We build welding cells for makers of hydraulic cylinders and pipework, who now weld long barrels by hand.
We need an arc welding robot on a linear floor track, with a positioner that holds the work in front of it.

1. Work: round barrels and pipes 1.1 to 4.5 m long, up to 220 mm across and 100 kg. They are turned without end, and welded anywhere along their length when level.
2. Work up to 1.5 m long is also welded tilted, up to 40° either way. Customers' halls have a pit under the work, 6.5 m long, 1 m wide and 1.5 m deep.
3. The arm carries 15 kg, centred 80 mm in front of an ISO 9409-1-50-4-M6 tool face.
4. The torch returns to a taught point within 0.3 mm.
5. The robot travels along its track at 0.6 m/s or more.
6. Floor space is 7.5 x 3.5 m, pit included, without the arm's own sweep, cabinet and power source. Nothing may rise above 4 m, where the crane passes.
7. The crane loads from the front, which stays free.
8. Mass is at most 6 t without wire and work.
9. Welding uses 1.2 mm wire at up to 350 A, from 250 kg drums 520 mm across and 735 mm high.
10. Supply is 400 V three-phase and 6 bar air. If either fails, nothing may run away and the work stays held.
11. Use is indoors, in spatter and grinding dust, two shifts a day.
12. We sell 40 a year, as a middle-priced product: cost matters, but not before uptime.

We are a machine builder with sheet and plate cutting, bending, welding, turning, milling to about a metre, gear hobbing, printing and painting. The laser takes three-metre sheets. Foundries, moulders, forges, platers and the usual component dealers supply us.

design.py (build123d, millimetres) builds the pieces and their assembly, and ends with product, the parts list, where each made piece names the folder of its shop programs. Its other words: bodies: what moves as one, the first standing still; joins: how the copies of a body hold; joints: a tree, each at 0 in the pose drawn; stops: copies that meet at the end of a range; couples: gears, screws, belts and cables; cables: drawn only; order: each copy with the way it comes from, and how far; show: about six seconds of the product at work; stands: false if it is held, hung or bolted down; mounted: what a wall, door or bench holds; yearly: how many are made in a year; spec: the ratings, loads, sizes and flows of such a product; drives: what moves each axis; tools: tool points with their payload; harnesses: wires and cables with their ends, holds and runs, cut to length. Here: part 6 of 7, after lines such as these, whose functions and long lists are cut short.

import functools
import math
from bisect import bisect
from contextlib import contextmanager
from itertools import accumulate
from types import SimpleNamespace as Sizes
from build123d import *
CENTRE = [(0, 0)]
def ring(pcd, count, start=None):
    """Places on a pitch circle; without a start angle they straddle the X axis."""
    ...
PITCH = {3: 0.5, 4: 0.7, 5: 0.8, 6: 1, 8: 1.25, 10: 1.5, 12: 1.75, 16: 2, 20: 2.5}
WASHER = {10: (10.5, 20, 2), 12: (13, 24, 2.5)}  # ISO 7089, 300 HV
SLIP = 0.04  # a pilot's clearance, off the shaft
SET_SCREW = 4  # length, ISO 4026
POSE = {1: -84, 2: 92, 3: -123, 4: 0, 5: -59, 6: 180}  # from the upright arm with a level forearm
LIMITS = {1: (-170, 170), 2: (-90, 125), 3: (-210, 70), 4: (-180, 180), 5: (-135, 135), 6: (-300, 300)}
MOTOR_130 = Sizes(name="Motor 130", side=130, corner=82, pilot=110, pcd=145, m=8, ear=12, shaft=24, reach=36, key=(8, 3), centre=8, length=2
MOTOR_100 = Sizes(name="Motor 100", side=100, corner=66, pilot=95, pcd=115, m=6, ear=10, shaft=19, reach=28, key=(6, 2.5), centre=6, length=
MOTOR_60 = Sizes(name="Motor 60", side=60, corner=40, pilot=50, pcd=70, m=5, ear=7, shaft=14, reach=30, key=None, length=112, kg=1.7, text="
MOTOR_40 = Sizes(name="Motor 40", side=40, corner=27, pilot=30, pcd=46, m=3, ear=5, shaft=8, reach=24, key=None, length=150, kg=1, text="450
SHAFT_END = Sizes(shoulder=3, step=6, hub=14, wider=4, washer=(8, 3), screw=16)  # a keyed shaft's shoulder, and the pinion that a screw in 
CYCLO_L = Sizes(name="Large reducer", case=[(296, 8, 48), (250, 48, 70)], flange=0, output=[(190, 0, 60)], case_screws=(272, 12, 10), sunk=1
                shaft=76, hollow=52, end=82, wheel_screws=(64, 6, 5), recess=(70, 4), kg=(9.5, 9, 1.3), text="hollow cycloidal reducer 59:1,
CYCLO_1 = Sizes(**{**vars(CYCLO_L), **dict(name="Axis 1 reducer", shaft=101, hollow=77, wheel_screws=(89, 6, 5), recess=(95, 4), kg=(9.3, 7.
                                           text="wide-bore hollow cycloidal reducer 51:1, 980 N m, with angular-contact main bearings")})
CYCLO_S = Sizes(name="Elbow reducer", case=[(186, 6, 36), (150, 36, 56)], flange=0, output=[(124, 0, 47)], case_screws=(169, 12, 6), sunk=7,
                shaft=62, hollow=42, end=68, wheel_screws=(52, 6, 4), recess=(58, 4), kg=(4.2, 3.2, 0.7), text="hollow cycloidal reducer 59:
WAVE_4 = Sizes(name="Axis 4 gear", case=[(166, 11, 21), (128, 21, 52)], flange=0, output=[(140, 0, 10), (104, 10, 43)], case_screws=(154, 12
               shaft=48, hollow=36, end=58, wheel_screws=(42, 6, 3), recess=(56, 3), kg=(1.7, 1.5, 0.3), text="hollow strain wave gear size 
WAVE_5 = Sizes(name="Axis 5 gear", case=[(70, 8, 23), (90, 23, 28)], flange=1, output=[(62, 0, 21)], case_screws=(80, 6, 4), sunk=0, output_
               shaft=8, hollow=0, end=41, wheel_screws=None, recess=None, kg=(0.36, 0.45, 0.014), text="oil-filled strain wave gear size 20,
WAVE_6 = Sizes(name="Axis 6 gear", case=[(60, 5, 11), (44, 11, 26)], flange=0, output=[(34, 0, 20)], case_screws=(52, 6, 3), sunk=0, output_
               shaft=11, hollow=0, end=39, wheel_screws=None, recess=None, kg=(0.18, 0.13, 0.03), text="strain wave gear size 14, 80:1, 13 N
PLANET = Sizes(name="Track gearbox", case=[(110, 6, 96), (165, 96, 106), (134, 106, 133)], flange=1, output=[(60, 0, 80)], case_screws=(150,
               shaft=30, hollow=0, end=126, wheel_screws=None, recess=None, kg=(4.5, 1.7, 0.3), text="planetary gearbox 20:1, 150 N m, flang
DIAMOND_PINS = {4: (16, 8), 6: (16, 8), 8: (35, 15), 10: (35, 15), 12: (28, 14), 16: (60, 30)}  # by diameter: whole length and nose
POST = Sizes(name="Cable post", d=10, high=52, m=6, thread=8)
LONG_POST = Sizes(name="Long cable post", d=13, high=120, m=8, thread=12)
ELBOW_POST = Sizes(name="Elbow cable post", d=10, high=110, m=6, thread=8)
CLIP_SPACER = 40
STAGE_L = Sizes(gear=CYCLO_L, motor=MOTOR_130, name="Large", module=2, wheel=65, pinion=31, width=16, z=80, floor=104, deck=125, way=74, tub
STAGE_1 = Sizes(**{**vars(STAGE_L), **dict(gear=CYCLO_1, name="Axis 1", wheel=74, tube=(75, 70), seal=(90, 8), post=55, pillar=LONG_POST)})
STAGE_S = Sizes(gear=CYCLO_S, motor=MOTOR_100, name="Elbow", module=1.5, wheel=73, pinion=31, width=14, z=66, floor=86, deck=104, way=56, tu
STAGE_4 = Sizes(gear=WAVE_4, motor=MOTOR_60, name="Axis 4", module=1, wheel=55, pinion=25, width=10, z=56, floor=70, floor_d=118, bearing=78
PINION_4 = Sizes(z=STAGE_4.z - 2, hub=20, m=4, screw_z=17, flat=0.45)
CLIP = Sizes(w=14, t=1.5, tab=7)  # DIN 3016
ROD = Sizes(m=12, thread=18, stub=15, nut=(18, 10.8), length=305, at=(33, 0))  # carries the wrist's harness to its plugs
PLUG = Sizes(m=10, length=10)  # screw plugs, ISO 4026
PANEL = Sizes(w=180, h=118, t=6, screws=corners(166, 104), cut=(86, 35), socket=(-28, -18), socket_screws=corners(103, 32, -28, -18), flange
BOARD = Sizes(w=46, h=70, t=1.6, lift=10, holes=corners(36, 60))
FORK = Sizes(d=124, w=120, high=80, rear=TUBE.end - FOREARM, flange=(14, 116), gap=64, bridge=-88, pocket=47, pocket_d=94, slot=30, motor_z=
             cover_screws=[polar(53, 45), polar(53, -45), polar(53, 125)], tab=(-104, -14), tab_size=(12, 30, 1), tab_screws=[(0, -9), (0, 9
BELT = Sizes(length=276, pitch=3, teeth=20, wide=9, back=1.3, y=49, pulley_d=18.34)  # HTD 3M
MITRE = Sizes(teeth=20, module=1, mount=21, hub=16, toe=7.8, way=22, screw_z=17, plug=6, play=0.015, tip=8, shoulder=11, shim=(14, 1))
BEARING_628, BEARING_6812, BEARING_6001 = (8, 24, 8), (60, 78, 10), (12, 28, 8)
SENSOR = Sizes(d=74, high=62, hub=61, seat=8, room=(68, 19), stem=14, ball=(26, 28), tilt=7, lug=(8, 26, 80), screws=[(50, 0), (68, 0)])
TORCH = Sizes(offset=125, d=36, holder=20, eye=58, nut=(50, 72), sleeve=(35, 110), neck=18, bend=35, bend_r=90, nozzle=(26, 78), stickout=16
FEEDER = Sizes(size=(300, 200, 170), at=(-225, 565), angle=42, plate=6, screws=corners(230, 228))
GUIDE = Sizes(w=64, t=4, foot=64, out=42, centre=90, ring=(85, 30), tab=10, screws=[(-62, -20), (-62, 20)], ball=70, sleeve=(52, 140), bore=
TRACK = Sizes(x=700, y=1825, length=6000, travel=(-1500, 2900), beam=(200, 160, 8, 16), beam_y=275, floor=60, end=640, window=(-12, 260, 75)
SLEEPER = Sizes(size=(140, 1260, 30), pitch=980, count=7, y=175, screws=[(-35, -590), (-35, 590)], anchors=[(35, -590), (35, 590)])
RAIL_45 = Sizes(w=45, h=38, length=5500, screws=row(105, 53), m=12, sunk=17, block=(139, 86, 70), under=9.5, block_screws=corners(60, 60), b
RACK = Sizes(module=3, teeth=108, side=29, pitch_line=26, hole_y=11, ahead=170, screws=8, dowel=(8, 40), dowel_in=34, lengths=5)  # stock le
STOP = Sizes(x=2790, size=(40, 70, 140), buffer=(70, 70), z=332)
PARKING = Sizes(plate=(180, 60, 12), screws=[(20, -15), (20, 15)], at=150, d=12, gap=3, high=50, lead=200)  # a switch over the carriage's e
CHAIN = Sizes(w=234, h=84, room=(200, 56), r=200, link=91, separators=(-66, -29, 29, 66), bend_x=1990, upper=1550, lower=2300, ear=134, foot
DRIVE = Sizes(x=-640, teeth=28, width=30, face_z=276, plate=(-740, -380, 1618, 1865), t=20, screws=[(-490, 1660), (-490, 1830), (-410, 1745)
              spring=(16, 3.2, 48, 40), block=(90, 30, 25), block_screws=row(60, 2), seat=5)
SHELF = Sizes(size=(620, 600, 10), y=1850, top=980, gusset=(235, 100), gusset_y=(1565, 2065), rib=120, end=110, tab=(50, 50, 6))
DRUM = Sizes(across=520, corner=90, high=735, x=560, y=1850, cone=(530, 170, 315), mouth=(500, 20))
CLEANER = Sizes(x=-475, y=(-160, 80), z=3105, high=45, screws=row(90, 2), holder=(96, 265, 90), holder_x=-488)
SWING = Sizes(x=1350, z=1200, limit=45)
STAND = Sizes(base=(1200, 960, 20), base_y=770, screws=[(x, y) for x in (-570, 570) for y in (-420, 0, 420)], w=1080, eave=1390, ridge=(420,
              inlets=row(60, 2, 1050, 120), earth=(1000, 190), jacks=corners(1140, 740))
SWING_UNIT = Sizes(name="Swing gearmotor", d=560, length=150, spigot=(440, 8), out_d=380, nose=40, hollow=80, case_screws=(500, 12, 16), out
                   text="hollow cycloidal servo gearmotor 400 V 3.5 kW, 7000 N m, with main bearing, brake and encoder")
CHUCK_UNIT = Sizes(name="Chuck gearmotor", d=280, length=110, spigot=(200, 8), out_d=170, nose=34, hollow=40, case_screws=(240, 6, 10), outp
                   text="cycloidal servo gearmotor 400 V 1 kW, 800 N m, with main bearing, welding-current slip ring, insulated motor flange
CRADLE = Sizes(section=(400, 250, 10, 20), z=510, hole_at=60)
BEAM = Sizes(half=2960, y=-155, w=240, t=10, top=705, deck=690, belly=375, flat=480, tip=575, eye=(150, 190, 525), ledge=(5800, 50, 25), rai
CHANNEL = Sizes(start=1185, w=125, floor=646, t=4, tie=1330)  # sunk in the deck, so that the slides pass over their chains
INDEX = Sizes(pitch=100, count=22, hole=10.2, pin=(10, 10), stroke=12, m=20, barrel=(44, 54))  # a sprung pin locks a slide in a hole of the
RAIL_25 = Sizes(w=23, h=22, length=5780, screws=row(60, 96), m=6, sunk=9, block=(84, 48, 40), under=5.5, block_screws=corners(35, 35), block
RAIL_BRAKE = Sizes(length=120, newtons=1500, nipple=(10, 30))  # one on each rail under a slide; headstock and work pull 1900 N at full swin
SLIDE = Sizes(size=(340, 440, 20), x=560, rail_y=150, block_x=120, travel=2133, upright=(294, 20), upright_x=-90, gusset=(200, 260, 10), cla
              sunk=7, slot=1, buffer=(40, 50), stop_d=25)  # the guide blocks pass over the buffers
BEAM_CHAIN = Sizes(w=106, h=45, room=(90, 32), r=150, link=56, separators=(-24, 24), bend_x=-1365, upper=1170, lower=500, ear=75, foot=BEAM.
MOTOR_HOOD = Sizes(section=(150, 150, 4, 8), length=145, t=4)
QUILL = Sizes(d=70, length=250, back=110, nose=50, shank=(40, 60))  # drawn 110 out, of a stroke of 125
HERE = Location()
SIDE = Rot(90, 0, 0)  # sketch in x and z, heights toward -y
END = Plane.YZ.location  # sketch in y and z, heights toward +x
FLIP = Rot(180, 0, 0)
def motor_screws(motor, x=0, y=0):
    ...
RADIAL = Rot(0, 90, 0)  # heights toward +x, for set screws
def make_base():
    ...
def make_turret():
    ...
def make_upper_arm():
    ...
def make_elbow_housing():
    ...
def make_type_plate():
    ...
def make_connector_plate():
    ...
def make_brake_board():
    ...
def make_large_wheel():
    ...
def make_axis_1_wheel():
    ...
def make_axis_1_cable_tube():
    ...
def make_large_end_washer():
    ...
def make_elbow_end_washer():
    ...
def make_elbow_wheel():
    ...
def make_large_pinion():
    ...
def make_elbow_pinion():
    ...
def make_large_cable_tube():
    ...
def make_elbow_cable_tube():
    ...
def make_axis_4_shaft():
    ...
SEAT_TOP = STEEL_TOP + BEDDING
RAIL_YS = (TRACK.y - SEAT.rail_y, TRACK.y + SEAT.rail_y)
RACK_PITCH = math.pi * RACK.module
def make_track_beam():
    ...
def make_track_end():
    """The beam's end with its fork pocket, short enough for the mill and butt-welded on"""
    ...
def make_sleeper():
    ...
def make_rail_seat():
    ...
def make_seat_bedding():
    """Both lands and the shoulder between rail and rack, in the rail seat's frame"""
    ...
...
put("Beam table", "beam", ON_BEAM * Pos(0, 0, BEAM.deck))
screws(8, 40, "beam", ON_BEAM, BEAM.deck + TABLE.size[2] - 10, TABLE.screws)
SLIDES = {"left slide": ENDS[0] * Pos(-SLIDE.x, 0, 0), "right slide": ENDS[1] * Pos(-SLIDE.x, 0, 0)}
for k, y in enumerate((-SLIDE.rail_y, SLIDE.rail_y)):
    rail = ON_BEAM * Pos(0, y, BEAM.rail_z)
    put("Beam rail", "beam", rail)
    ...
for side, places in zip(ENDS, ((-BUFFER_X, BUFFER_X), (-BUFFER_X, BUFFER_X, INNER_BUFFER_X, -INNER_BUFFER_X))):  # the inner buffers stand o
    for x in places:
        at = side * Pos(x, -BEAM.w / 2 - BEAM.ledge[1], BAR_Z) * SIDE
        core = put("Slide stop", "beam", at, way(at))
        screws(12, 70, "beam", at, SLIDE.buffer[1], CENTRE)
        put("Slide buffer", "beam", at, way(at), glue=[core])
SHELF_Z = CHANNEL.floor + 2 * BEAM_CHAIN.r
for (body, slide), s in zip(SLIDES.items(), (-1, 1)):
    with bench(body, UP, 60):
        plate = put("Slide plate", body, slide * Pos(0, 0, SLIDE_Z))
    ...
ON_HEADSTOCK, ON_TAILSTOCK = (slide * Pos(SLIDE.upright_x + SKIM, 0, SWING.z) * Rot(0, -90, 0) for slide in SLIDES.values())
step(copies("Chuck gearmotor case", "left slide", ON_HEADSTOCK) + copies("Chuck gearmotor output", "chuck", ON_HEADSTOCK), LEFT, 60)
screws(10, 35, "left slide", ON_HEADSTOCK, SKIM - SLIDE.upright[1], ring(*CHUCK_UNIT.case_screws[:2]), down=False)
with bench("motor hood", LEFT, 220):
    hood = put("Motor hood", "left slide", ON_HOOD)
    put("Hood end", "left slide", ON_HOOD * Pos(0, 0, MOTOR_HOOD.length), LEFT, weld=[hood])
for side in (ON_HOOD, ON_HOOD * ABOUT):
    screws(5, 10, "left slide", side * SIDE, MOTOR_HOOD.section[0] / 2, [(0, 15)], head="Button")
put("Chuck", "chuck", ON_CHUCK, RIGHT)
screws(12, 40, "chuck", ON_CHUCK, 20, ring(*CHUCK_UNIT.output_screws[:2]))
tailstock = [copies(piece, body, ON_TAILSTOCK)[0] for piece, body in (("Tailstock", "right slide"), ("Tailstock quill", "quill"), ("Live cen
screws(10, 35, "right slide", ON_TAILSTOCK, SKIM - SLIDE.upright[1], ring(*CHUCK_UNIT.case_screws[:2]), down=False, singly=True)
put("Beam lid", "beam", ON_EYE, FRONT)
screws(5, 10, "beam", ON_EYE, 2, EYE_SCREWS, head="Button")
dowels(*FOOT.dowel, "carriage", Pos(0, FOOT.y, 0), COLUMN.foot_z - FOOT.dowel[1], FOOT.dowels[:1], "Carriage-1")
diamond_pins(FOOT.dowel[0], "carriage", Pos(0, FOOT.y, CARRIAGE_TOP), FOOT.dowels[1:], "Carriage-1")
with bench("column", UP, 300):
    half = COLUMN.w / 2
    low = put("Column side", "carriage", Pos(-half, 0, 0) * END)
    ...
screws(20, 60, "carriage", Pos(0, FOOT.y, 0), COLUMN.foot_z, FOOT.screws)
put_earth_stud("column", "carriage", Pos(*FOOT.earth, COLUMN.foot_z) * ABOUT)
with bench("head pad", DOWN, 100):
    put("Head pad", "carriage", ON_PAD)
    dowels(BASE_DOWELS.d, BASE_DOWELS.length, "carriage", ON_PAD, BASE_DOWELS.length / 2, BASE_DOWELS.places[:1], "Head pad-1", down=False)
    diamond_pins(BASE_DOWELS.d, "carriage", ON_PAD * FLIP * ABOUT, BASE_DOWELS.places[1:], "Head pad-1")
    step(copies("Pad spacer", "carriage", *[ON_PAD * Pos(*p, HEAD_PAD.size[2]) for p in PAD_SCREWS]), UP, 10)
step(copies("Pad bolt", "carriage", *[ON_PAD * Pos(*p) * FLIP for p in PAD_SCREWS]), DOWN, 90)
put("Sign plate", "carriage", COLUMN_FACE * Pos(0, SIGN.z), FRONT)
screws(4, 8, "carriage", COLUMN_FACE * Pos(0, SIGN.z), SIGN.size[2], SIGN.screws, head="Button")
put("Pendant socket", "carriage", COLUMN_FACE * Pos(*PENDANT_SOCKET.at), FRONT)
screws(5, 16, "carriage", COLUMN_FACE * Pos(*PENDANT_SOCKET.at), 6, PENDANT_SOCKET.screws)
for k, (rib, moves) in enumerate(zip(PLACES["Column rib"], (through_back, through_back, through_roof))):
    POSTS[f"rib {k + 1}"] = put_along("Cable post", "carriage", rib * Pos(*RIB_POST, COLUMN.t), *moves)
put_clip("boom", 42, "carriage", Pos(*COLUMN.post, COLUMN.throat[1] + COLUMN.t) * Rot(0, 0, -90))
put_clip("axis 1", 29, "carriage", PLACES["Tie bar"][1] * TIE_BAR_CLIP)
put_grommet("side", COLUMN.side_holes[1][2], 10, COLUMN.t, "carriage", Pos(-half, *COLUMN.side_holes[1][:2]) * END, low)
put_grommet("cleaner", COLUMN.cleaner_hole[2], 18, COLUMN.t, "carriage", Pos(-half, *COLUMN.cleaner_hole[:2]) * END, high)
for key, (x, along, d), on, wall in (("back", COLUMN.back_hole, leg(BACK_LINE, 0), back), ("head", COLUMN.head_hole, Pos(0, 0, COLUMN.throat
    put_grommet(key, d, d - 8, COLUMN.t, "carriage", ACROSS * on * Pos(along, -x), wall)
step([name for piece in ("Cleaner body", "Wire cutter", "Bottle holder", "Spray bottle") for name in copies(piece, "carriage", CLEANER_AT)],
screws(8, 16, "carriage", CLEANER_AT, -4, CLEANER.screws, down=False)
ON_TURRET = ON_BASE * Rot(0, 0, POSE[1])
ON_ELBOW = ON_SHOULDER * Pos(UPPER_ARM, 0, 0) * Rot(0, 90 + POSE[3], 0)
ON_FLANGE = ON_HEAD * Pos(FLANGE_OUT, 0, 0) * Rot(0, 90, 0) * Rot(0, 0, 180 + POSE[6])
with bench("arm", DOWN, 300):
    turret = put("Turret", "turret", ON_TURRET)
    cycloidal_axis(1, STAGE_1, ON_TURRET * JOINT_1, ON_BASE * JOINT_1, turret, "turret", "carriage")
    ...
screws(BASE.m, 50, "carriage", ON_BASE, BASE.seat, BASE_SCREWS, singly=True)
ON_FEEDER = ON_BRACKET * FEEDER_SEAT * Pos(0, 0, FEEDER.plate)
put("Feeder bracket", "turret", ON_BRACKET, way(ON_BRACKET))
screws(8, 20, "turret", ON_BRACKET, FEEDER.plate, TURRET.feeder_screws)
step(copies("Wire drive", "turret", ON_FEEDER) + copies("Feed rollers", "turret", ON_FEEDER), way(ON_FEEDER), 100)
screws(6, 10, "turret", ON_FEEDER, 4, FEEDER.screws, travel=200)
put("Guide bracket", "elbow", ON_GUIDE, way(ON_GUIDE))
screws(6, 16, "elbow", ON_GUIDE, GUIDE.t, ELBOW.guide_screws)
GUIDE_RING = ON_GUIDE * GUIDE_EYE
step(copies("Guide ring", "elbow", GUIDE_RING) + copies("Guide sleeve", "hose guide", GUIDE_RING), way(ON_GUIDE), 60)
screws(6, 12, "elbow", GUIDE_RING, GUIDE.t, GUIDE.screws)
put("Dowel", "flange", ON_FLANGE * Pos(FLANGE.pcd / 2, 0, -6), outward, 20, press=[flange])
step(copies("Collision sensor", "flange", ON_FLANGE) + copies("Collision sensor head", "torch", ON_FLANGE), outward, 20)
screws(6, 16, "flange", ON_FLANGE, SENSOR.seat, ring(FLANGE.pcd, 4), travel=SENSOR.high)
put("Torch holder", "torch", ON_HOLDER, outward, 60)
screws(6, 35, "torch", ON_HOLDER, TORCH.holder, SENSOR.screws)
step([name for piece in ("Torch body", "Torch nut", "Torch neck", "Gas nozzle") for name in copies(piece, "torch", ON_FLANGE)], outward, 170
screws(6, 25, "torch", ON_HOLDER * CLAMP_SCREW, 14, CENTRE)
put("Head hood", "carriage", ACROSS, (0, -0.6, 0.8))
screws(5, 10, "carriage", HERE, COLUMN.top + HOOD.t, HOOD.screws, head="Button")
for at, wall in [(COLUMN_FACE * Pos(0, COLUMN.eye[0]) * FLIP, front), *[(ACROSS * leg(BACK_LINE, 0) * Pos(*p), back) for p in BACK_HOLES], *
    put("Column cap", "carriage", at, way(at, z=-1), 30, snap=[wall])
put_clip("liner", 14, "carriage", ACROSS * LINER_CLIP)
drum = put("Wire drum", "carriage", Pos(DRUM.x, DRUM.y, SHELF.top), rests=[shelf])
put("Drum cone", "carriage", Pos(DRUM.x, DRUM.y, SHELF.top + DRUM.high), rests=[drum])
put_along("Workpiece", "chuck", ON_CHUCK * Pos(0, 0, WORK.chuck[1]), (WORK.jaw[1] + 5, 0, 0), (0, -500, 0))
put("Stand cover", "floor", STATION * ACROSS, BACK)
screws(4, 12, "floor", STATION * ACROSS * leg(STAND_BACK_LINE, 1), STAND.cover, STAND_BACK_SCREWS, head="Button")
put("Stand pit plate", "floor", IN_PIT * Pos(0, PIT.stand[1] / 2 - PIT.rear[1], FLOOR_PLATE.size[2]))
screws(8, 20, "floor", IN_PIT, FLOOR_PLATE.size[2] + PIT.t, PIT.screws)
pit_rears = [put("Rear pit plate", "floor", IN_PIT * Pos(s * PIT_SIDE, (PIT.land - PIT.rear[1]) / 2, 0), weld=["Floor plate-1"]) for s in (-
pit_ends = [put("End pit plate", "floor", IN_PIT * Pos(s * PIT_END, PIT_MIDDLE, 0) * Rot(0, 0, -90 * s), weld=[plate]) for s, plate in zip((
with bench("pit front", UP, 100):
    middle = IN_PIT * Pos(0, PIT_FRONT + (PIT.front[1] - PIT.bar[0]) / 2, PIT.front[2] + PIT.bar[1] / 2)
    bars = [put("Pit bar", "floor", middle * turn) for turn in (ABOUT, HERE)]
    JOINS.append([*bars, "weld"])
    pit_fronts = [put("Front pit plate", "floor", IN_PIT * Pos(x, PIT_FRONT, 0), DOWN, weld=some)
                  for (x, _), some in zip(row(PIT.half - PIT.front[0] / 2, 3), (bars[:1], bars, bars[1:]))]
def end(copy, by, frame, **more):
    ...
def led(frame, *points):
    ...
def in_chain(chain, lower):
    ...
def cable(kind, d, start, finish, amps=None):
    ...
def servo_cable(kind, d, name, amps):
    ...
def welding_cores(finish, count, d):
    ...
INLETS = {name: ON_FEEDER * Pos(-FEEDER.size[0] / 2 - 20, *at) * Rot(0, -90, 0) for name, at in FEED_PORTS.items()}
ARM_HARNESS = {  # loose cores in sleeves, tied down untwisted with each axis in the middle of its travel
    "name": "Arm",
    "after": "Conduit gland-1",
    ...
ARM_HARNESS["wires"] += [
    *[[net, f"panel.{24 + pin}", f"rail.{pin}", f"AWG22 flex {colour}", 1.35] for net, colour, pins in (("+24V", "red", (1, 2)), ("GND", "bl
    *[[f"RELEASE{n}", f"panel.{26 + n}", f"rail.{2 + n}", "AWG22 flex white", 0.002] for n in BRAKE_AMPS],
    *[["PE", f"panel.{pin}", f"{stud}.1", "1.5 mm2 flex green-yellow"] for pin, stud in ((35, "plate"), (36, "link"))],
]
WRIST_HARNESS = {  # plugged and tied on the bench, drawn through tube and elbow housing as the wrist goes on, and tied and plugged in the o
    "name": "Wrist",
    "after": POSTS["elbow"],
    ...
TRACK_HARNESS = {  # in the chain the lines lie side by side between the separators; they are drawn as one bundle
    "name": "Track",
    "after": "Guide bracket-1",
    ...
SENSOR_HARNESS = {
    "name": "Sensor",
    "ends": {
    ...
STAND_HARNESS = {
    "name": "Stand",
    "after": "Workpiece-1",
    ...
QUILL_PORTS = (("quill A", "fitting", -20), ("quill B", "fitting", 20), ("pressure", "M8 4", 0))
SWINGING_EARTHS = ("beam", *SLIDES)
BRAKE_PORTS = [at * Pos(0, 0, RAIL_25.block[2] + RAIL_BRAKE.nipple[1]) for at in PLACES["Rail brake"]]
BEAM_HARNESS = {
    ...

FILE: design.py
    "runs": [
        ["cabinet", 65, "wall"],
        {"via": ["wall", 1380, *led(STAND_WALL, (1040, 260, 150), (820, 950, 130), (780, 1170, 160)), "stand"], "cover": "ties"},
        ["stand", 1020, *led(ON_SWING, (0, 60, 330), (0, 0, 160), (-10, 0, -75), (90, 0, -150)), "faceplate"],
        {"via": ["faceplate", 625, *led(STATION, (0, FACEPLATE_Y - CRADLE.hole_at, 630), (0, 150, BEAM.eye[2])), "middle"], "cover": "ties"},
        *[[f"valve {port}", 305, "stand"] for port in "AB"],
        *[{"via": ["middle", 1495, *led(half, (-150, 0, BEAM.eye[2]), (-BEAM.flat, 0, BEAM.eye[2]), (-CHANNEL.start, 0, CHANNEL.floor + 17)), f"deck {k + 1}"], "cover": "ties"} for k, half in enumerate(ENDS)],
        *[{"via": [f"deck {k}", in_chain(BEAM_CHAIN, SLIDE.x - BEAM_CHAIN.bend_x - CHANNEL.tie), f"slide {k}"], "chain": True} for k in (1, 2)],
        ["slide 1", 535, *led(ON_HEADSTOCK, (-225, 70, 25), (-190, 200, 35), (-90, 280, 50)), "motor"],
        {"via": ["slide 1", 500, *led(ON_HEADSTOCK, (-250, 70, 22), (-235, 190, 30), (-140, 250, 50)), "work"], "cover": "ties"},
        *[["slide 2", 220 if angle else 175, name] for name, _, angle in QUILL_PORTS],
        *[[f"slide {k + 1}", 475, *led(ON_BEAM, (s * (SLIDE.x + 120), -100, SHELF_Z + 10), (s * (SLIDE.x + 40), -220, 860)), f"pin {k + 1}"] for k, s in enumerate((-1, 1))],
        *[[f"slide {k % 2 + 1}", 440, *led(port, (-50, 0, 175)), f"brake {k + 1}"] for k, port in enumerate(BRAKE_PORTS)],
        *[[f"slide {k + 1}", 255, *led(slide * Pos(*SHELF_EARTH, SHELF_Z), (0, 10, 60), (0, 65, 35)), f"{name} earth"] for k, (name, slide) in enumerate(SLIDES.items())],
        ["faceplate", 135, "beam earth"],
    ],
    "cables": [
        servo_cable("8x0.75 screened robot cable", 10, "M9", 2.5),
        *welding_cores("work", 4, 10),
        *[cable("PA12 hose 6x4", 6, f"valve {port}", f"quill {port}") for port in "AB"],
        *[cable("3x0.25 chain cable", 4, "cabinet", name, 0.02) for name in ("pin 1", "pin 2", "pressure")],
        *[cable("PU hose 4x2.5", 4, "cabinet", f"brake {k + 1}") for k in range(len(BRAKE_PORTS))],
    ],
    "wires": [["PE", f"cabinet.{10 + k}", f"{name} earth.1", "16 mm2 flex green-yellow"] for k, name in enumerate(SWINGING_EARTHS)],
}
HARNESSES = [{
    "name": f"{name} earth",
    "ends": {"stud": EARTHS[name], "cabinet": {"by": "open", "at": spot(frame, 130, 0, 60), "out": way(frame, z=-1)}},
    "runs": [["stud", 145, "cabinet"]],
    "wires": [["PE", "cabinet.1", "stud.1", "16 mm2 green-yellow"]],
} for name, frame in FLOOR_EARTHS.items()]
ON_LEAD = ON_STOP * Pos(PARKING.at - PARKING.d / 2, 0, PARKING.high - 10) * Rot(0, -90, 0)
PARKING_HARNESS = {
    "name": "Parking",
    "ends": {"switch": end("Parking switch-1", "lead", ON_LEAD), "cabinet": {"by": "open", "at": spot(ON_LEAD, z=PARKING.lead), "out": way(ON_LEAD, z=-1)}},
    "runs": [["switch", PARKING.lead, "cabinet"]],
    "cables": [cable("4x0.25 sensor cable", 5, "cabinet", "switch", 0.02)],
}
HARNESSES += [ARM_HARNESS, WRIST_HARNESS, TRACK_HARNESS, SENSOR_HARNESS, STAND_HARNESS, BEAM_HARNESS, PARKING_HARNESS]

# Liner and torch cable are bought ready-made; they slide through their guides as the arm moves, and are only drawn here
# The liner that the welding wire slides in, from the drum to the feeder; its loop gives axis 1 its slack.
LINER = [((DRUM.x, DRUM.y, SHELF.top + DRUM.high + DRUM.cone[2] + 70), UP), ((335, 1540, 2480), (-0.45, -0.6, 0.65)), (CLIPS["liner"]["at"], LEFT), ((45, 1310, 2430), (-0.1, -0.15, -1)),
         ((-15, 1250, 2040), (-0.15, -0.2, -1)), ((-150, 1050, 1790), (-0.55, -0.83, 0)), ((-430, 720, 2200), (-0.2, -0.4, 1))]
HOSES = [{"d": 14, "finish": "#4fc4c0 plastic", "through": [*(["carriage", list(at), list(along)] for at, along in LINER), ["turret", spot(INLETS["wire"]), way(INLETS["wire"], z=-1)]]}]
# The torch's hose package, through whose liner the wire is pushed on to the arc.
FEED_OUT = ON_FEEDER * Pos(FEEDER.size[0] / 2 + 90, 0, FEED_Z)
HOSES += [{"d": GUIDE.hose, "finish": "black rubber", "through": [
    ["turret", spot(FEED_OUT), way(FEED_OUT, *RIGHT)],
    ["turret", spot(ON_TURRET, 380, -200, 1165), way(ON_TURRET, *RIGHT)],
    *[["elbow", spot(GUIDE_RING, z=z), way(GUIDE_RING, *DOWN)] for z in (GUIDE.sleeve[1], -GUIDE.ball / 3)],
    ["elbow", spot(ON_ELBOW, 740, -525, -40), way(ON_ELBOW, *RIGHT)],  # slack for the folded arm, of 2800 in all
    ["torch", spot(ON_FLANGE, TORCH.offset, 0, -TORCH.sleeve[1]), way(ON_FLANGE)],
]}]

# ============================================================================ pieces

ORANGE, BLUE, DARK, GREY, BLACK = "#f2601c paint", "#12469b paint", "#34373d paint", "#8e9294 paint", "#1c1c1e paint"
# The foundry supplies the aluminium castings heat treated to T6; 42CrMo4 is bought quenched and tempered, 300 HB.
PLATE, BAR, SHEET, CAST, BILLET, SHAFT = "mild steel S235", "structural steel S355", "aluminium 5052-H32", "aluminium A356", "aluminium 6061-T6", "alloy steel 42CrMo4"
MADE = [
    (BAR, BLUE, ["Track beam", "Track end", "Sleeper", "Rail seat", "End stop"]),
    (PLATE, BLUE, ["Column foot", "Column side", "Boom side", "Column front", "Column back", "Column roof", "Column throat", "Column rib", "Head hood", "Drum shelf", "Shelf gusset", "Shelf rib", "Shelf end", "Drum tab",
                   "Cleaner bracket", "Stand base", "Stand front", "Stand side", "Stand roof", "Stand cover", "Tie bar", "Pad bar", "Stand ring"]),
    (PLATE, ORANGE, ["Carriage", "Drive plate", "Spring block", "Chain arm", "Faceplate", "Cradle arm", "Beam side", "Beam deck", "Beam belly", "Beam end", "Beam rib", "Rail ledge", "Slide plate",
                     "Upright", "Upright gusset", "Chain shelf", "Motor hood", "Hood end", "Beam channel", "Faceplate ring"]),
    (PLATE, GREY, ["Front guard", "Chain trough"]),
    (PLATE, BLACK, ["Rear guard", "Beam lid", "Clamp block", "Conduit bracket", "Guide bracket", "Parking bracket"]),
    (PLATE, DARK, ["Floor plate", "Beam table", "Feeder bracket", "Front pit plate", "Rear pit plate", "End pit plate", "Stand pit plate", "Pit bar"]),
    (PLATE, "steel", ["Head pad", "Large end washer", "Elbow end washer"]),
    (SHAFT, "blackened steel", ["Cable rod"]),
    ("steel C45", "steel", ["Clamp bar"]),
    ("steel C45", "blackened steel", ["Axis 1 cable tube", "Large cable tube", "Elbow cable tube", "Axis 4 cable tube", "Trunnion", "Slide stop"]),
    (PLATE, "blackened steel", ["Pad spacer"]),
    ("ductile iron", DARK, ["Base"]),
    (CAST, ORANGE, ["Turret", "Upper arm", "Elbow housing", "Arm tube"]),
    (BILLET, DARK, ["Shoulder cap", "Elbow cap"]),
    (BILLET, "aluminium", ["Wrist fork", "Wrist head", "Torch holder"]),
    (SHEET, "aluminium", ["Wrist cover", "Cover tab", "Zero plate", "Mark plate", "Sign plate", "Connector plate", "Type plate"]),
    (SHEET, GREY, ["Top lid", "Chin lid"]),
    (SHAFT, "steel", ["Track pinion", "Axis 1 wheel", "Large wheel", "Large pinion", "Elbow wheel", "Elbow pinion", "Axis 4 wheel", "Axis 4 pinion", "Cross shaft"]),
    (SHAFT, "nickel", ["Tool flange"]),
    ("hardened shaft steel", "steel", ["Axis 4 shaft"]),
    ("spring steel", "blackened steel", ["Mesh spring"]),
    ("phosphor bronze", "bronze", ["Drive bush"]),
    ("PA12", "#232426 plastic", ["Rear cover"]),
    ("FR4", "green", ["Brake board"]),
]
PIECES = {name: {"folder": "rail_guard" if "guard" in name else name.lower().replace(" ", "_"), "material": material, "finish": finish} for material, finish, names in MADE for name in names}


def threads(m, z0, z1, places=CENTRE, on=HERE, male=False, pitch=None):
    return [{"male": male, "d": m, "pitch": pitch or PITCH[m], "from": spot(on, x, y, z0), "to": spot(on, x, y, z1)} for x, y in places]


def buy(piece, what, kg, finish="steel", material="steel", **more):
    PIECES[piece] = {"bought": what, "grams": round(1000 * kg), "finish": finish, "material": material, **more}


PIECES["Sleeper"]["threads"] = threads(20, SLEEPER.size[2], 0, SLEEPER.screws)
PIECES["Stand base"]["threads"] = threads(20, STAND.base[2], 0, STAND.jacks)
PIECES["Cable rod"]["threads"] = threads(ROD.m, ROD.stub, -ROD.thread, male=True)
PIECES["Wrist fork"]["threads"] = threads(ROD.m, FORK.rear, FORK.rear + ROD.thread + 3, [ROD.at], END)
PIECES.update({**SCREWS, **O_RINGS, **{f"Set screw M{m}": {"bought": f"ISO4026 M{m}x{SET_SCREW}"} for m in (3, PINION_4.m)}})
for piece, (hole, inside, t) in GROMMETS.items():
    PIECES[piece] = {"bought": f"cable grommet for a {hole} hole in a wall of {t}, bore {inside}", "finish": "black rubber", "material": "rubber EPDM"}
for d in CLIP_SIZES:
    buy(f"Cable clip {d}", f"lined cable clip DIN 3016, {d} x {CLIP.w}", 0.004 + 0.0004 * d, "zinc steel")
buy("Clip spacer", f"hexagon spacer M6 x {CLIP_SPACER}, male and female", 0.026, "zinc steel", threads=threads(POST.m, 0, -POST.thread, male=True) + threads(POST.m, CLIP_SPACER, CLIP_SPACER - 10))
PIECES.update({"Levelling screw": {"bought": "ISO4017 M20x80"}, "Lock nut": {"bought": "ISO4032 M20"}, "Grease plug": {"bought": "ISO4026 M10x10"}, "Dowel": {"bought": "ISO2338 6x12"}})
PIECES.update({"Pad bolt": {"bought": "ISO4017 M20x80"}, "Rod nut": {"bought": f"ISO4032 M{ROD.m}"}, "Wrist grease plug": {"bought": "ISO4026 M6x6"}, **{f"Washer M{m}": {"bought": f"ISO7089 M{m}"} for m in WASHER}})
for motor in (MOTOR_130, MOTOR_100, MOTOR_60, MOTOR_40):
    for part, share, finish in (("stator", 0.56, BLACK), ("rotor", 0.24, "steel"), ("brake", 0.13, BLACK), ("encoder", 0.07, DARK)):
        buy(f"{motor.name} {part}", f"AC servo motor 400 V {motor.text}, flange {motor.side}, with shaft seal, 24 V spring brake and safety-rated absolute encoder", share * motor.kg, finish)
    if motor.key:
        PIECES[f"{motor.name} rotor"]["threads"] = threads(motor.centre, -motor.reach, SHAFT_END.screw - motor.reach)
for gear in (CYCLO_1, CYCLO_L, CYCLO_S, WAVE_4, WAVE_5, WAVE_6, PLANET):
    top = gear.case[-1][2]
    buy(f"{gear.name} case", gear.text, gear.kg[0], threads=threads(MOTOR_100.m, top, top - 14, motor_screws(MOTOR_100)) if gear is PLANET else [])
    buy(f"{gear.name} output", gear.text, gear.kg[1], threads=threads(gear.output_screws[2], 0, output_depth(gear), ring(*gear.output_screws[:2])))
    buy(f"{gear.name} input", gear.text, gear.kg[2], threads=threads(gear.wheel_screws[2], gear.end, gear.end - 10, ring(*gear.wheel_screws[:2])) if gear.wheel_screws else [])
for unit, finish in ((SWING_UNIT, DARK), (CHUCK_UNIT, ORANGE)):
    m, out = unit.case_screws[2], unit.output_screws[2]
    buy(f"{unit.name} case", unit.text, unit.kg[0], finish, threads=threads(m, 0, 2 * m, ring(*unit.case_screws[:2])))
    buy(f"{unit.name} output", unit.text, unit.kg[1], threads=threads(out, -unit.nose, 2 * out - unit.nose, ring(*unit.output_screws[:2])))
for s in (-1, 1):
    neck = MOTOR_HOOD.section[0] / 2 - MOTOR_HOOD.section[2]
    PIECES["Chuck gearmotor case"]["threads"] += threads(5, s * neck, s * (neck - 12), [(CHUCK_UNIT.motor[0], CHUCK_UNIT.length + 15)], SIDE)
for name, size, kg in (("628", BEARING_628, 0.018), ("6001", BEARING_6001, 0.022), ("6812", BEARING_6812, 0.1)):
    for part, share in (("outer", 0.6), ("inner", 0.4)):
        buy(f"Bearing {name} {part} ring", f"ball bearing {name}-2RS, {size[0]} x {size[1]} x {size[2]}", share * kg)
for stage in (STAGE_1, STAGE_L, STAGE_S, STAGE_4):
    buy(f"{stage.name} lip seal", f"lip seal DIN 3760 {stage.tube[0]} x {stage.seal[0]} x {stage.seal[1]}", 0.012, "black rubber", "rubber FKM")
for name, rail, size, per_metre, kg in (("Track", RAIL_45, 45, 10.4, 2.7), ("Beam", RAIL_25, 25, 3.2, 0.5)):
    buy(f"{name} rail", f"linear guide size {size}, rail with hole caps, ball blocks with metal scrapers", per_metre * rail.length / 1000)
    buy(f"{name} block", f"linear guide size {size}, rail with hole caps, ball blocks with metal scrapers", kg, threads=threads(rail.block_m, rail.block[2], rail.block[2] - rail.block_thread, rail.block_screws))
for (d, (length, nose)), kg in zip(DIAMOND_PINS.items(), (0.0013, 0.003, 0.012, 0.018, 0.02, 0.076)):
    buy(f"Diamond pin {d}x{length}", f"diamond locating pin, hardened and ground, slip fit for {d} H7 ({d - SLIP:g}), shank {length - nose} long, nose {nose}", kg)
PIECES["Earth stud"] = {"bought": "ISO4762 M6x10", "finish": "zinc steel"}
PIECES["Earth lock washer"] = {"bought": "serrated lock washer DIN 6798 A 6.4", "finish": "zinc steel", "material": "steel"}
for piece, kg in (("Seat", 6.7), ("Ledge", 2.2), ("Stand", 0.65), ("Faceplate", 0.45)):
    buy(f"{piece} bedding", f"steel-filled epoxy casting resin for machine seats, {kg} kg", kg, "#6b6e70 plastic", "resin")

buy("Rack", "gear rack module 3, 29 x 29, hardened and ground, five lengths of 1018", 5.9 * RACK.lengths)
buy("Track buffer", "polyurethane buffer 70 x 70 with bonded steel face and stud M10", 0.45, "black rubber", "TPU", threads=threads(10, 0, -16, male=True))
buy("Slide buffer", "polyurethane buffer sleeve 40 x 25 x 50", 0.045, "black rubber", "TPU")
buy("Parking switch", "self-monitoring safety proximity switch M12 x 1 for steel, with lock nut and lead", 0.06, "nickel", "brass", threads=threads(PARKING.d, PARKING.plate[2], PARKING_TIP, male=True, pitch=1))
buy("Rail brake", f"spring-applied, air-released rail brake for a size 25 guide, narrow, {RAIL_BRAKE.newtons} N", 1.1, "nickel",
    threads=threads(RAIL_25.block_m, RAIL_25.block[2], RAIL_25.block[2] - RAIL_25.block_thread, RAIL_25.block_screws))
for piece, chain, kg in (("Track chain", CHAIN, (18, 0.7)), ("Beam chain", BEAM_CHAIN, (3.3, 0.3))):
    what = f"energy chain {chain.room[0]} x {chain.room[1]}, R {chain.r}, with separators, end brackets and strain relief combs"
    buy(piece, what, kg[0], "black plastic", "PA6")
    buy(piece + " anchor", what, kg[1], "zinc steel")
for post, kg in ((POST, 0.035), (ELBOW_POST, 0.075), (LONG_POST, 0.14)):
    buy(post.name, f"hexagon spacer M{post.m} x {post.high}, male", kg, "zinc steel", threads=threads(post.m, 0, -post.thread, male=True))
buy("Board pillar", "hexagon spacer M3 x 10, male and female", 0.002, "brass", "brass", threads=threads(3, 0, -PANEL.t, male=True) + threads(3, BOARD.lift, BOARD.lift - 7))
buy("Coupling", "bellows coupling with clamp hubs, 30 x 44, bores 14 and 12", 0.06, "aluminium", "aluminium")
buy("Mitre gear", "Zerol mitre gear module 1, 20 teeth, bore 8 H7 with keyway, hardened and ground", 0.018, threads=threads(3, MITRE.hub / 2, BEARING_628[0] / 2, on=Pos(0, 0, MITRE.screw_z) * RADIAL))
buy("Mitre shim", "keyed arbor shims 8 x 14, packed to 0.5 to 1.5 in steps of 0.05", 0.001)
PIECES["Mitre key"] = {"bought": "parallel key DIN 6885 A 2 x 2 x 8", "finish": "steel", "material": "steel"}
buy("Pulley", "timing pulley HTD 3M, 20 teeth, bore 8, one flange", 0.015, threads=threads(3, BELT.pulley_d / 2, BEARING_628[0] / 2, on=Pos(0, 0, BELT.wide / 2) * RADIAL))
for piece in ("Tension roller", "Tension roller ring"):
    buy(piece, "eccentric tension roller 18 x 10 on ball bearings, one flange", 0.008)
buy("Belt", "timing belt HTD 276-3M-9", 0.007, "black rubber", "rubber CR")
buy("Panel socket", "heavy-duty connector size 16B, panel socket with 40 crimp contacts, 16 A 500 V", 0.26, GREY, "aluminium")
buy("Encoder socket", "screened flange socket M23, 19 contacts, IP67", 0.06, "nickel", "brass")
buy("Wrist socket", "screened flange socket M17, 3 + PE for 630 V and 5 signal contacts, IP67", 0.035, "nickel", "brass")
buy("Pendant socket", "holder for the teach pendant", 0.2, "black plastic", "PA6")
buy("Tailstock valve", "detented 5/2 hand valve with regulator, in a box 150 x 90 x 60", 0.8, "#c9cbc8 paint", "aluminium")
PIECES["Screw plug"] = {"bought": f"ISO4026 M{PLUG.m}x{PLUG.length}"}
for piece, d, finish in zip(("Pulley cap", "Roller cap"), FORK.caps, ("#c9cbc8 plastic", "black rubber")):
    PIECES[piece] = {"bought": f"push-in blanking plug for a hole of {d}", "finish": finish, "material": "silicone"}
buy("Supply bush", "push-in cable grommet for a 36 bore", 0.006, "black rubber", "rubber EPDM")
buy("Column cap", "blanking cap for a 175 hole", 0.1, "black plastic", "LDPE")
for piece, kg, finish, more in (("Guide ring", 0.11, "black plastic", threads(6, 0, -GUIDE.tab, GUIDE.screws)), ("Guide sleeve", 0.15, "#8e9294 plastic", [])):
    buy(piece, "hinged hose holder with split ball sleeve, bore 44", kg, finish, "PA6", threads=more)
buy("Conduit elbow", "flanged elbow for conduit NW 29", 0.15, "black plastic", "PA6")
buy("Conduit gland", "flanged gland for conduit NW 29", 0.08, "black plastic", "PA6")
for piece, kg, more in (("Collision sensor", 0.25, []), ("Collision sensor head", 0.55, threads(6, SENSOR.lug[1], SENSOR.lug[0], SENSOR.screws))):
    buy(piece, "torch collision sensor for ISO 9409-1-50, spring detent that gives way at 12 N m", kg, "aluminium", "aluminium", threads=more)
for piece, kg, finish in (("Torch body", 0.5, GREY), ("Torch nut", 0.25, "#f2601c plastic"), ("Torch neck", 0.4, DARK), ("Gas nozzle", 0.15, "nickel")):
    buy(piece, "MAG robot torch 550 A, liquid-cooled, neck 35 degrees", kg, finish, "brass")
for piece, kg, finish in (("Wire drive", 7, "#26272a paint"), ("Feed rollers", 1, "steel")):
    buy(piece, "four-roller MAG feed unit with motor 42 V 100 W and encoder", kg, finish)
for piece, kg, finish in (("Cleaner body", 4, BLUE), ("Wire cutter", 3.4, "aluminium"), ("Bottle holder", 0.8, "stainless steel"), ("Spray bottle", 1, "#dfe6ee plastic")):
    buy(piece, "pneumatic torch cleaning unit with reamer, cutter and spray bottle", kg, finish, "LDPE" if piece == "Spray bottle" else "aluminium", threads=threads(8, 0, 16, CLEANER.screws) if piece == "Cleaner body" else [])
buy("Wire drum", "drum of welding wire 1.2, 250 kg", 250, "#a98358 paint", "card", prop=True)
buy("Drum cone", "pay-off hood for a wire drum", 1.5, "#c4c6c8 plastic", "PC")
buy("Chuck", "three-jaw chuck 315, front-mounted, short taper DIN 55026 size 6", 45)
for piece, kg, finish, more in (("Tailstock", 24, ORANGE, threads(10, 0, 20, ring(*CHUCK_UNIT.case_screws[:2]))), ("Tailstock quill", 6, "steel", []), ("Live centre", 1.5, "steel", [])):
    buy(piece, "double-acting pneumatic quill actuator 63 x 125 with pilot check valves, spring-applied rod brake, pressure switch and live centre", kg, finish, threads=more)
buy("Workpiece", "hydraulic cylinder barrel 250 x 970", 120, prop=True)
for piece, kg, finish, more in (("Index plunger", 0.5, ORANGE, threads(INDEX.m, PLUNGER_Z, 1, male=True)), ("Clamp knob", 0.2, "steel", [])):
    buy(piece, "spring index plunger M20 with hardened pin 10, pull knob and position switch", kg, finish, threads=more)

# ============================================================================ joints, gearing and drives


def hinge(name, on, moves, frame, **more):
    return {"name": name, "type": "hinge", "on": on, "moves": moves, "at": spot(frame), "axis": way(frame), **more}


def ball(name, on, frame, tilt, **more):
    return {**hinge(name, on, name, frame, **more), "type": "ball", "range": {key: [-tilt, tilt] for key in ("tilt", "lean", "turn")}}


def mesh(follows, drive, ratio, between, **more):
    return {"follows": follows, "drive": drive, "ratio": ratio, "between": list(between), **more}


LINKS = ["carriage", "turret", "upper arm", "elbow", "forearm", "head", "flange"]
CASE_ON = {1: "turret", 2: "turret", 3: "elbow", 4: "elbow", 5: "forearm", 6: "head"}
TURNED_ROUND = (2, 3, 4, 6)  # axes that count positive against their reducer's z
INPUT_TURNS = {1: 51, 2: 59, 3: -59, 4: 30, 5: -80, 6: 80}
RATINGS = {1: (915, 2450, 185), 2: (930, 2450, 185), 3: (410, 1030, 175), 4: (52, 100, 500), 5: (33, 80, 540), 6: (13, 30, 530)}  # N m rated and peak, degrees a second

JOINTS = [{"name": "track", "type": "slide", "on": "floor", "moves": "carriage", "at": [0, RAIL_YS[0], SEAT_TOP + RAIL_45.h / 2], "axis": list(RIGHT), "range": list(TRACK.travel),
           "after": {"axis 2": 12, "axis 3": 14}}]  # the torch lifts off the work before a long run
JOINTS += [hinge(f"axis {n}", LINKS[n - 1], LINKS[n], GEARS[n].frame * (FLIP if n in TURNED_ROUND else HERE), range=[a - POSE[n] for a in LIMITS[n]]) for n in range(1, 7)]
JOINTS[5]["after"] = {"axis 6": -90}  # the torch turns aside before the wrist folds right back
JOINTS += [hinge(f"input {n}", CASE_ON[n], f"input {n}", GEARS[n].frame) for n in range(1, 7)]
JOINTS += [hinge(f"rotor {n}", CASE_ON[min(n, 5)], f"rotor {n}", MOTORS[n].frame) for n in range(1, 7)]
JOINTS += [hinge(name, on, name, CROSS[key].frame) for key, name, on in ((5, "cross shaft 5", "forearm"), (6, "cross shaft 6", "forearm"), ("head", "head shaft", "head"))]
JOINTS += [hinge(name, "carriage", name, GEARHEAD) for name in ("track pinion", "track rotor")]
JOINTS += [hinge("swing", "floor", "beam", ON_SWING, range=[-SWING.limit, SWING.limit])]  # beyond 11 degrees the beam's end dips into the pit in the hall's floor
STOPS = [{"joint": "track", "at": at, "between": ["Carriage-1", f"Track buffer-{k + 1}"]} for k, at in enumerate(TRACK.travel)]
for k, (body, slide) in enumerate(SLIDES.items()):
    pin = [f"Clamp knob-{k + 1}", f"Index plunger-{k + 1}"]
    JOINTS += [{"name": body, "type": "slide", "on": "beam", "moves": body, "at": spot(slide, 0, 0, SLIDE_Z), "axis": way(slide, -1, 0, 0), "range": [0, SLIDE.travel],
                "after": {body + " knob": INDEX.stroke}, "holds_by": [f"Rail brake-{k + 1}", "Beam rail-1"]},  # and by the index pin, which takes the quill's thrust
               {**hinge(body + " knob", body, body + " knob", PLACES["Clamp knob"][k], range=[0, INDEX.stroke], holds_by=pin), "type": "slide"}]
    STOPS += [{"joint": body, "at": 0, "between": [f"Clamp block-{2 * k + 2}", f"Slide buffer-{k + 5}"]}, {"joint": body, "at": SLIDE.travel, "between": [f"Clamp block-{2 * k + 1}", f"Slide buffer-{k + 1}"]}]
    STOPS += [{"joint": body + " knob", "at": at, "between": pin} for at in (0, INDEX.stroke)]
JOINTS += [hinge("chuck", "left slide", "chuck", ON_HEADSTOCK)]
JOINTS += [{**hinge("quill", "right slide", "quill", ON_TAILSTOCK, range=[0, QUILL.back], holds_by=tailstock[:2]), "type": "slide"}, hinge("centre", "quill", "centre", ON_TAILSTOCK)]
STOPS += [{"joint": "quill", "at": 0, "between": [tailstock[2], "Workpiece-1"]}, {"joint": "quill", "at": QUILL.back, "between": tailstock[:2]}]
JOINTS += [hinge(f"roller {n}", "forearm", f"roller {n}", at) for n, at in zip((6, 5), PLACES["Tension roller ring"])]
JOINTS += [ball("torch", "flange", ON_FLANGE * Pos(0, 0, SENSOR.ball[1]), SENSOR.tilt, holds_by=["Collision sensor head-1", "Collision sensor-1"]),
           ball("hose guide", "elbow", GUIDE_RING, GUIDE.tilt, slack=True)]

COUPLES = [mesh(f"input {n}", f"axis {n}", INPUT_TURNS[n], (GEARS[n].input, GEARS[n].case if n in (1, 3) else GEARS[n].output), unit=True) for n in range(1, 7)]
COUPLES += [mesh(f"rotor {n}", f"input {n}", -stage.wheel / stage.pinion, MESHES[n]) for n, stage in ((1, STAGE_1), (2, STAGE_L), (3, STAGE_S), (4, STAGE_4))]
COUPLES += [
    {"follows": "cross shaft 5", "drive": "input 5", "between": [CROSS[5].pulley, PULLEY_5], "belt": "Belt-2"},
    mesh("rotor 5", "cross shaft 5", -1, (MITRES[5], CROSS[5].gear)),
    mesh("head shaft", "input 6", 1, (CROSS["head"].gear, MITRES["head"])),
    {"follows": "cross shaft 6", "drive": "head shaft", "between": [CROSS[6].pulley, CROSS["head"].pulley], "belt": "Belt-1"},
    mesh("rotor 6", "cross shaft 6", -1, (MITRES[6], CROSS[6].gear)),
    *[{"follows": f"roller {n}", "drive": f"cross shaft {n}", "between": [f"Tension roller ring-{k}", CROSS[n].pulley], "belt": f"Belt-{k}", "crossed": True} for k, n in ((1, 6), (2, 5))],
    mesh("track pinion", "track", -360 / (RACK_PITCH * DRIVE.teeth), ("Track pinion-1", "Rack-1")),
    mesh("track rotor", "track pinion", 20, (TRACK_GEAR.input, TRACK_GEAR.output), unit=True),
]

DRIVES = [{"joint": "track", "by": [TRACK_MOTOR.stator, TRACK_MOTOR.rotor], "rated": 2190, "peak": 5500, "speed": 700, "brake": True}]
DRIVES += [{"joint": f"axis {n}", "by": [MOTORS[n].stator, MOTORS[n].rotor], "rated": rated, "peak": peak, "speed": speed, "brake": True, **({"with": "axis 5"} if n == 6 else {})}
           for n, (rated, peak, speed) in RATINGS.items()]
DRIVES += [{"joint": joint, "by": [f"{unit.name} case-1", f"{unit.name} output-1"], "rated": rated, "peak": 2.5 * rated, "speed": speed, "brake": True}
           for joint, unit, rated, speed in (("swing", SWING_UNIT, 7000, 20), ("chuck", CHUCK_UNIT, 800, 40))]

SHOW = [
    {"move": {"chuck": 120}, "light": True, "seconds": 1.2, "steady": True},
    {"move": {"axis 2": 12, "axis 3": 14, "axis 5": 20}, "seconds": 0.7},
    {"move": {"track": -1300, "axis 1": 60, "axis 2": -25, "axis 3": 35, "axis 4": 70, "axis 5": 110, "axis 6": -310, "swing": 8}, "seconds": 2},
    {"move": {"track": -450, "axis 1": 0, "axis 2": 8, "axis 3": 0, "axis 4": 0, "axis 5": -8, "axis 6": 0, "swing": 0}, "seconds": 1.4},
    {"move": {"axis 2": 0, "axis 5": 0}, "seconds": 0.5},
    {"move": {"track": 0}, "light": True, "seconds": 1.4, "steady": True},
]


def placed(piece, shape):
    return [place * shape for place in PLACES[piece]]


if __name__ == "__main__":
    assembly = Compound(children=[
        *placed("Sleeper", make_sleeper()),  # Sleeper
        *placed("Track beam", make_track_beam()),  # Track beam
        *placed("Track end", make_track_end()),  # Track end
        *placed("Rail seat", make_rail_seat()),  # Rail seat
        *placed("Seat bedding", make_seat_bedding()),  # Seat bedding
        *placed("End stop", make_end_stop()),  # End stop
        *placed("Lock nut", make_lock_nut()),  # Lock nut
        *placed("Levelling screw", make_hexagon_screw(80)),  # Levelling screw
        *placed("Track rail", make_rail(RAIL_45)),  # Track rail
        *placed("Track block", make_guide_block(RAIL_45)),  # Track block
        *placed("Track buffer", make_buffer(*STOP.buffer)),  # Track buffer
        *placed("Rack", make_rack()),  # Rack
        *placed("Dowel 8x40", make_dowel(8, 40)),  # Dowel 8x40
        *placed("Front guard", make_rail_guard()),  # Front guard
        *placed("Rear guard", make_rail_guard()),  # Rear guard
        *placed("Chain trough", make_chain_trough()),  # Chain trough
        *placed("Earth lock washer", make_earth_lock_washer()),  # Earth lock washer
        *placed("Earth stud", make_earth_stud()),  # Earth stud
        *placed("Carriage", make_carriage()),  # Carriage
        *placed("Chain arm", make_chain_arm()),  # Chain arm
        *placed("Track chain", make_energy_chain(CHAIN)),  # Track chain
        *placed("Track chain anchor", make_chain_anchor(CHAIN)),  # Track chain anchor
        *placed("Drive plate", make_drive_plate()),  # Drive plate
        *placed("Track gearbox case", make_reducer_case(PLANET)),  # Track gearbox case
        *placed("Track gearbox output", make_reducer_output(PLANET)),  # Track gearbox output

        *placed("Track gearbox input", make_reducer_input(PLANET)),  # Track gearbox input
        *placed("Track pinion", make_track_pinion()),  # Track pinion
        *placed("Motor 100 stator", make_motor_stator(MOTOR_100)),  # Motor 100 stator
        *placed("Motor 100 brake", make_motor_brake(MOTOR_100)),  # Motor 100 brake
        *placed("Motor 100 encoder", make_motor_encoder(MOTOR_100)),  # Motor 100 encoder
        *placed("Motor 100 rotor", make_motor_rotor(MOTOR_100)),  # Motor 100 rotor
        *placed("Drive bush", make_drive_bush()),  # Drive bush
        *placed("Mesh spring", make_mesh_spring()),  # Mesh spring
        *placed("Spring block", make_spring_block()),  # Spring block
        *placed("Parking bracket", make_parking_bracket()),  # Parking bracket
        *placed("Parking switch", make_parking_switch()),  # Parking switch
        *placed("Floor plate", make_floor_plate()),  # Floor plate
        *placed("Stand base", make_stand_base()),  # Stand base
        *placed("Stand front", make_stand_front()),  # Stand front
        *placed("Stand ring", make_stand_ring()),  # Stand ring
        *placed("Stand bedding", make_stand_bedding()),  # Stand bedding
        *placed("Stand side", make_stand_side()),  # Stand side
        *placed("Tie bar", make_tie_bar()),  # Tie bar
        *placed("Stand roof", make_stand_roof()),  # Stand roof
        *placed("Swing gearmotor case", make_gearmotor_case(SWING_UNIT)),  # Swing gearmotor case
        *placed("Swing gearmotor output", make_gearmotor_output(SWING_UNIT)),  # Swing gearmotor output
        *placed("Sign plate", make_sign_plate()),  # Sign plate
        *placed("Grommet 42x18", make_grommet(*GROMMETS["Grommet 42x18"])),  # Grommet 42x18
        *placed("Grommet 42x36", make_grommet(*GROMMETS["Grommet 42x36"])),  # Grommet 42x36
        *placed("Tailstock valve", make_tailstock_valve()),  # Tailstock valve
        *placed("Beam belly", make_beam_belly()),  # Beam belly
        *placed("Beam rib", make_beam_rib()),  # Beam rib
        *placed("Beam side", make_beam_side()),  # Beam side
        *placed("Beam end", make_beam_end()),  # Beam end
        *placed("Beam channel", make_beam_channel()),  # Beam channel
        *placed("Beam deck", make_beam_deck()),  # Beam deck
        *placed("Rail ledge", make_rail_ledge()),  # Rail ledge
        *placed("Ledge bedding", make_ledge_bedding()),  # Ledge bedding
        *placed("Cradle arm", make_cradle_arm()),  # Cradle arm
        *placed("Faceplate", make_faceplate()),  # Faceplate
        *placed("Faceplate ring", make_faceplate_ring()),  # Faceplate ring
        *placed("Faceplate bedding", make_faceplate_bedding()),  # Faceplate bedding
        *placed("Dowel 16x70", make_dowel(16, 70)),  # Dowel 16x70
        *placed("Cable clip 35", make_cable_clip(35)),  # Cable clip 35
        *placed("Clamp bar", make_clamp_bar()),  # Clamp bar
        *placed("Beam table", make_beam_table()),  # Beam table
        *placed("Beam rail", make_rail(RAIL_25)),  # Beam rail
        *placed("Beam block", make_guide_block(RAIL_25)),  # Beam block
        *placed("Rail brake", make_rail_brake()),  # Rail brake
        *placed("Slide stop", make_slide_stop()),  # Slide stop
        *placed("Slide buffer", make_slide_buffer()),  # Slide buffer
        *placed("Slide plate", make_slide_plate()),  # Slide plate
        *placed("Upright", make_upright()),  # Upright
        *placed("Upright gusset", make_upright_gusset()),  # Upright gusset
        *placed("Chain shelf", make_chain_shelf()),  # Chain shelf
        *placed("Clamp block", make_clamp_block()),  # Clamp block
        *placed("Index plunger", make_index_plunger()),  # Index plunger
        *placed("Clamp knob", make_clamp_knob()),  # Clamp knob
        *placed("Beam chain", make_energy_chain(BEAM_CHAIN)),  # Beam chain
        *placed("Beam chain anchor", make_chain_anchor(BEAM_CHAIN)),  # Beam chain anchor
        *placed("Chuck gearmotor case", make_gearmotor_case(CHUCK_UNIT)),  # Chuck gearmotor case
        *placed("Chuck gearmotor output", make_gearmotor_output(CHUCK_UNIT)),  # Chuck gearmotor output
        *placed("Motor hood", make_motor_hood()),  # Motor hood
        *placed("Hood end", make_hood_end()),  # Hood end
        *placed("Chuck", make_chuck()),  # Chuck
        *placed("Tailstock", make_tailstock()),  # Tailstock
        *placed("Tailstock quill", make_tailstock_quill()),  # Tailstock quill
        *placed("Live centre", make_live_centre()),  # Live centre
        *placed("Beam lid", make_beam_lid()),  # Beam lid
        *placed("Rear pit plate", make_rear_pit_plate()),  # Rear pit plate
        *placed("End pit plate", make_end_pit_plate()),  # End pit plate
        *placed("Stand pit plate", make_stand_pit_plate()),  # Stand pit plate
        *placed("Pit bar", make_pit_bar()),  # Pit bar
        *placed("Front pit plate", make_front_pit_plate()),  # Front pit plate
        *placed("Column side", make_column_side()),  # Column side
        *placed("Boom side", make_boom_side()),  # Boom side
        *placed("Column front", make_column_front()),  # Column front
        *placed("Column rib", make_column_rib()),  # Column rib
        *placed("Column back", make_column_back()),  # Column back
        *placed("Column throat", make_column_throat()),  # Column throat
        *placed("Pad bar", make_pad_bar()),  # Pad bar
        *placed("Column roof", make_column_roof()),  # Column roof
        *placed("Column foot", make_column_foot()),  # Column foot
        *placed("Shelf gusset", make_shelf_gusset()),  # Shelf gusset
        *placed("Shelf rib", make_shelf_rib()),  # Shelf rib
        *placed("Shelf end", make_shelf_end()),  # Shelf end
        *placed("Drum shelf", make_drum_shelf()),  # Drum shelf
        *placed("Drum tab", make_drum_tab()),  # Drum tab
        *placed("Cleaner bracket", make_cleaner_bracket()),  # Cleaner bracket
        *placed("Dowel 16x60", make_dowel(16, 60)),  # Dowel 16x60
        *placed("Diamond pin 16x60", make_diamond_pin(16)),  # Diamond pin 16x60
        *placed("Head pad", make_head_pad()),  # Head pad
        *placed("Dowel 12x28", make_dowel(12, 28)),  # Dowel 12x28
        *placed("Diamond pin 12x28", make_diamond_pin(12)),  # Diamond pin 12x28
        *placed("Pad spacer", make_pad_spacer()),  # Pad spacer
        *placed("Pad bolt", make_hexagon_screw(80)),  # Pad bolt
        *placed("Pendant socket", make_pendant_socket()),  # Pendant socket
        *placed("Cable post", make_pillar(POST.d, POST.high, POST.m, POST.thread)),  # Cable post
        *placed("Cable clip 42", make_cable_clip(42)),  # Cable clip 42
        *placed("Grommet 50x10", make_grommet(*GROMMETS["Grommet 50x10"])),  # Grommet 50x10
        *placed("Grommet 30x18", make_grommet(*GROMMETS["Grommet 30x18"])),  # Grommet 30x18
        *placed("Grommet 110x102", make_grommet(*GROMMETS["Grommet 110x102"])),  # Grommet 110x102
        *placed("Grommet 150x142", make_grommet(*GROMMETS["Grommet 150x142"])),  # Grommet 150x142
        *placed("Cleaner body", make_cleaner_body()),  # Cleaner body
        *placed("Wire cutter", make_wire_cutter()),  # Wire cutter
        *placed("Bottle holder", make_bottle_holder()),  # Bottle holder
        *placed("Spray bottle", make_spray_bottle()),  # Spray bottle
        *placed("Turret", make_turret()),  # Turret
        *placed("O-ring 245x2.5", make_o_ring(245, 2.5)),  # O-ring 245x2.5
        *placed("Axis 1 reducer case", make_reducer_case(CYCLO_1)),  # Axis 1 reducer case
        *placed("Axis 1 reducer output", make_reducer_output(CYCLO_1)),  # Axis 1 reducer output
        *placed("Axis 1 reducer input", make_reducer_input(CYCLO_1)),  # Axis 1 reducer input
        *placed("Axis 1 wheel", make_axis_1_wheel()),  # Axis 1 wheel
        *placed("Axis 1 cable tube", make_axis_1_cable_tube()),  # Axis 1 cable tube
        *placed("Axis 1 lip seal", make_lip_seal(STAGE_1)),  # Axis 1 lip seal
        *placed("O-ring 106x2", make_o_ring(106, 2)),  # O-ring 106x2
        *placed("Motor 130 stator", make_motor_stator(MOTOR_130)),  # Motor 130 stator
        *placed("Motor 130 brake", make_motor_brake(MOTOR_130)),  # Motor 130 brake
        *placed("Motor 130 encoder", make_motor_encoder(MOTOR_130)),  # Motor 130 encoder
        *placed("Motor 130 rotor", make_motor_rotor(MOTOR_130)),  # Motor 130 rotor
        *placed("Large pinion", make_large_pinion()),  # Large pinion
        *placed("Large end washer", make_large_end_washer()),  # Large end washer
        *placed("Grease plug", make_grease_plug()),  # Grease plug
        *placed("Long cable post", make_pillar(LONG_POST.d, LONG_POST.high, LONG_POST.m, LONG_POST.thread)),  # Long cable post
        *placed("Base", make_base()),  # Base
        *placed("Diamond pin 10x35", make_diamond_pin(10)),  # Diamond pin 10x35
        *placed("Type plate", make_type_plate()),  # Type plate
        *placed("Connector plate", make_connector_plate()),  # Connector plate
        *placed("Encoder socket", make_encoder_socket()),  # Encoder socket
        *placed("Panel socket", make_panel_socket()),  # Panel socket
        *placed("Board pillar", make_pillar(5.5, BOARD.lift, 3, PANEL.t, 7)),  # Board pillar
        *placed("Brake board", make_brake_board()),  # Brake board
        *placed("Large reducer case", make_reducer_case(CYCLO_L)),  # Large reducer case
        *placed("Large reducer output", make_reducer_output(CYCLO_L)),  # Large reducer output
        *placed("Large reducer input", make_reducer_input(CYCLO_L)),  # Large reducer input
        *placed("Large wheel", make_large_wheel()),  # Large wheel
        *placed("Large cable tube", make_large_cable_tube()),  # Large cable tube
        *placed("Large lip seal", make_lip_seal(STAGE_L)),  # Large lip seal
        *placed("Upper arm", make_upper_arm()),  # Upper arm
        *placed("Washer M12", make_washer(12)),  # Washer M12
        *placed("Elbow housing", make_elbow_housing()),  # Elbow housing
        *placed("O-ring 145x2.5", make_o_ring(145, 2.5)),  # O-ring 145x2.5
        *placed("Elbow reducer case", make_reducer_case(CYCLO_S)),  # Elbow reducer case
        *placed("Elbow reducer output", make_reducer_output(CYCLO_S)),  # Elbow reducer output
        *placed("Elbow reducer input", make_reducer_input(CYCLO_S)),  # Elbow reducer input
        *placed("Elbow wheel", make_elbow_wheel()),  # Elbow wheel
        *placed("Elbow cable tube", make_elbow_cable_tube()),  # Elbow cable tube
        *placed("Elbow lip seal", make_lip_seal(STAGE_S)),  # Elbow lip seal
        *placed("O-ring 91x2", make_o_ring(91, 2)),  # O-ring 91x2
        *placed("Elbow pinion", make_elbow_pinion()),  # Elbow pinion
        *placed("Elbow end washer", make_elbow_end_washer()),  # Elbow end washer
        *placed("Elbow cable post", make_pillar(ELBOW_POST.d, ELBOW_POST.high, ELBOW_POST.m, ELBOW_POST.thread)),  # Elbow cable post
        *placed("Wrist socket", make_wrist_socket()),  # Wrist socket
        *placed("Axis 4 lip seal", make_lip_seal(STAGE_4)),  # Axis 4 lip seal
        *placed("Axis 4 shaft", make_axis_4_shaft()),  # Axis 4 shaft
        *placed("Bearing 6001 outer ring", make_bearing_ring(BEARING_6001, outer=True)),  # Bearing 6001 outer ring
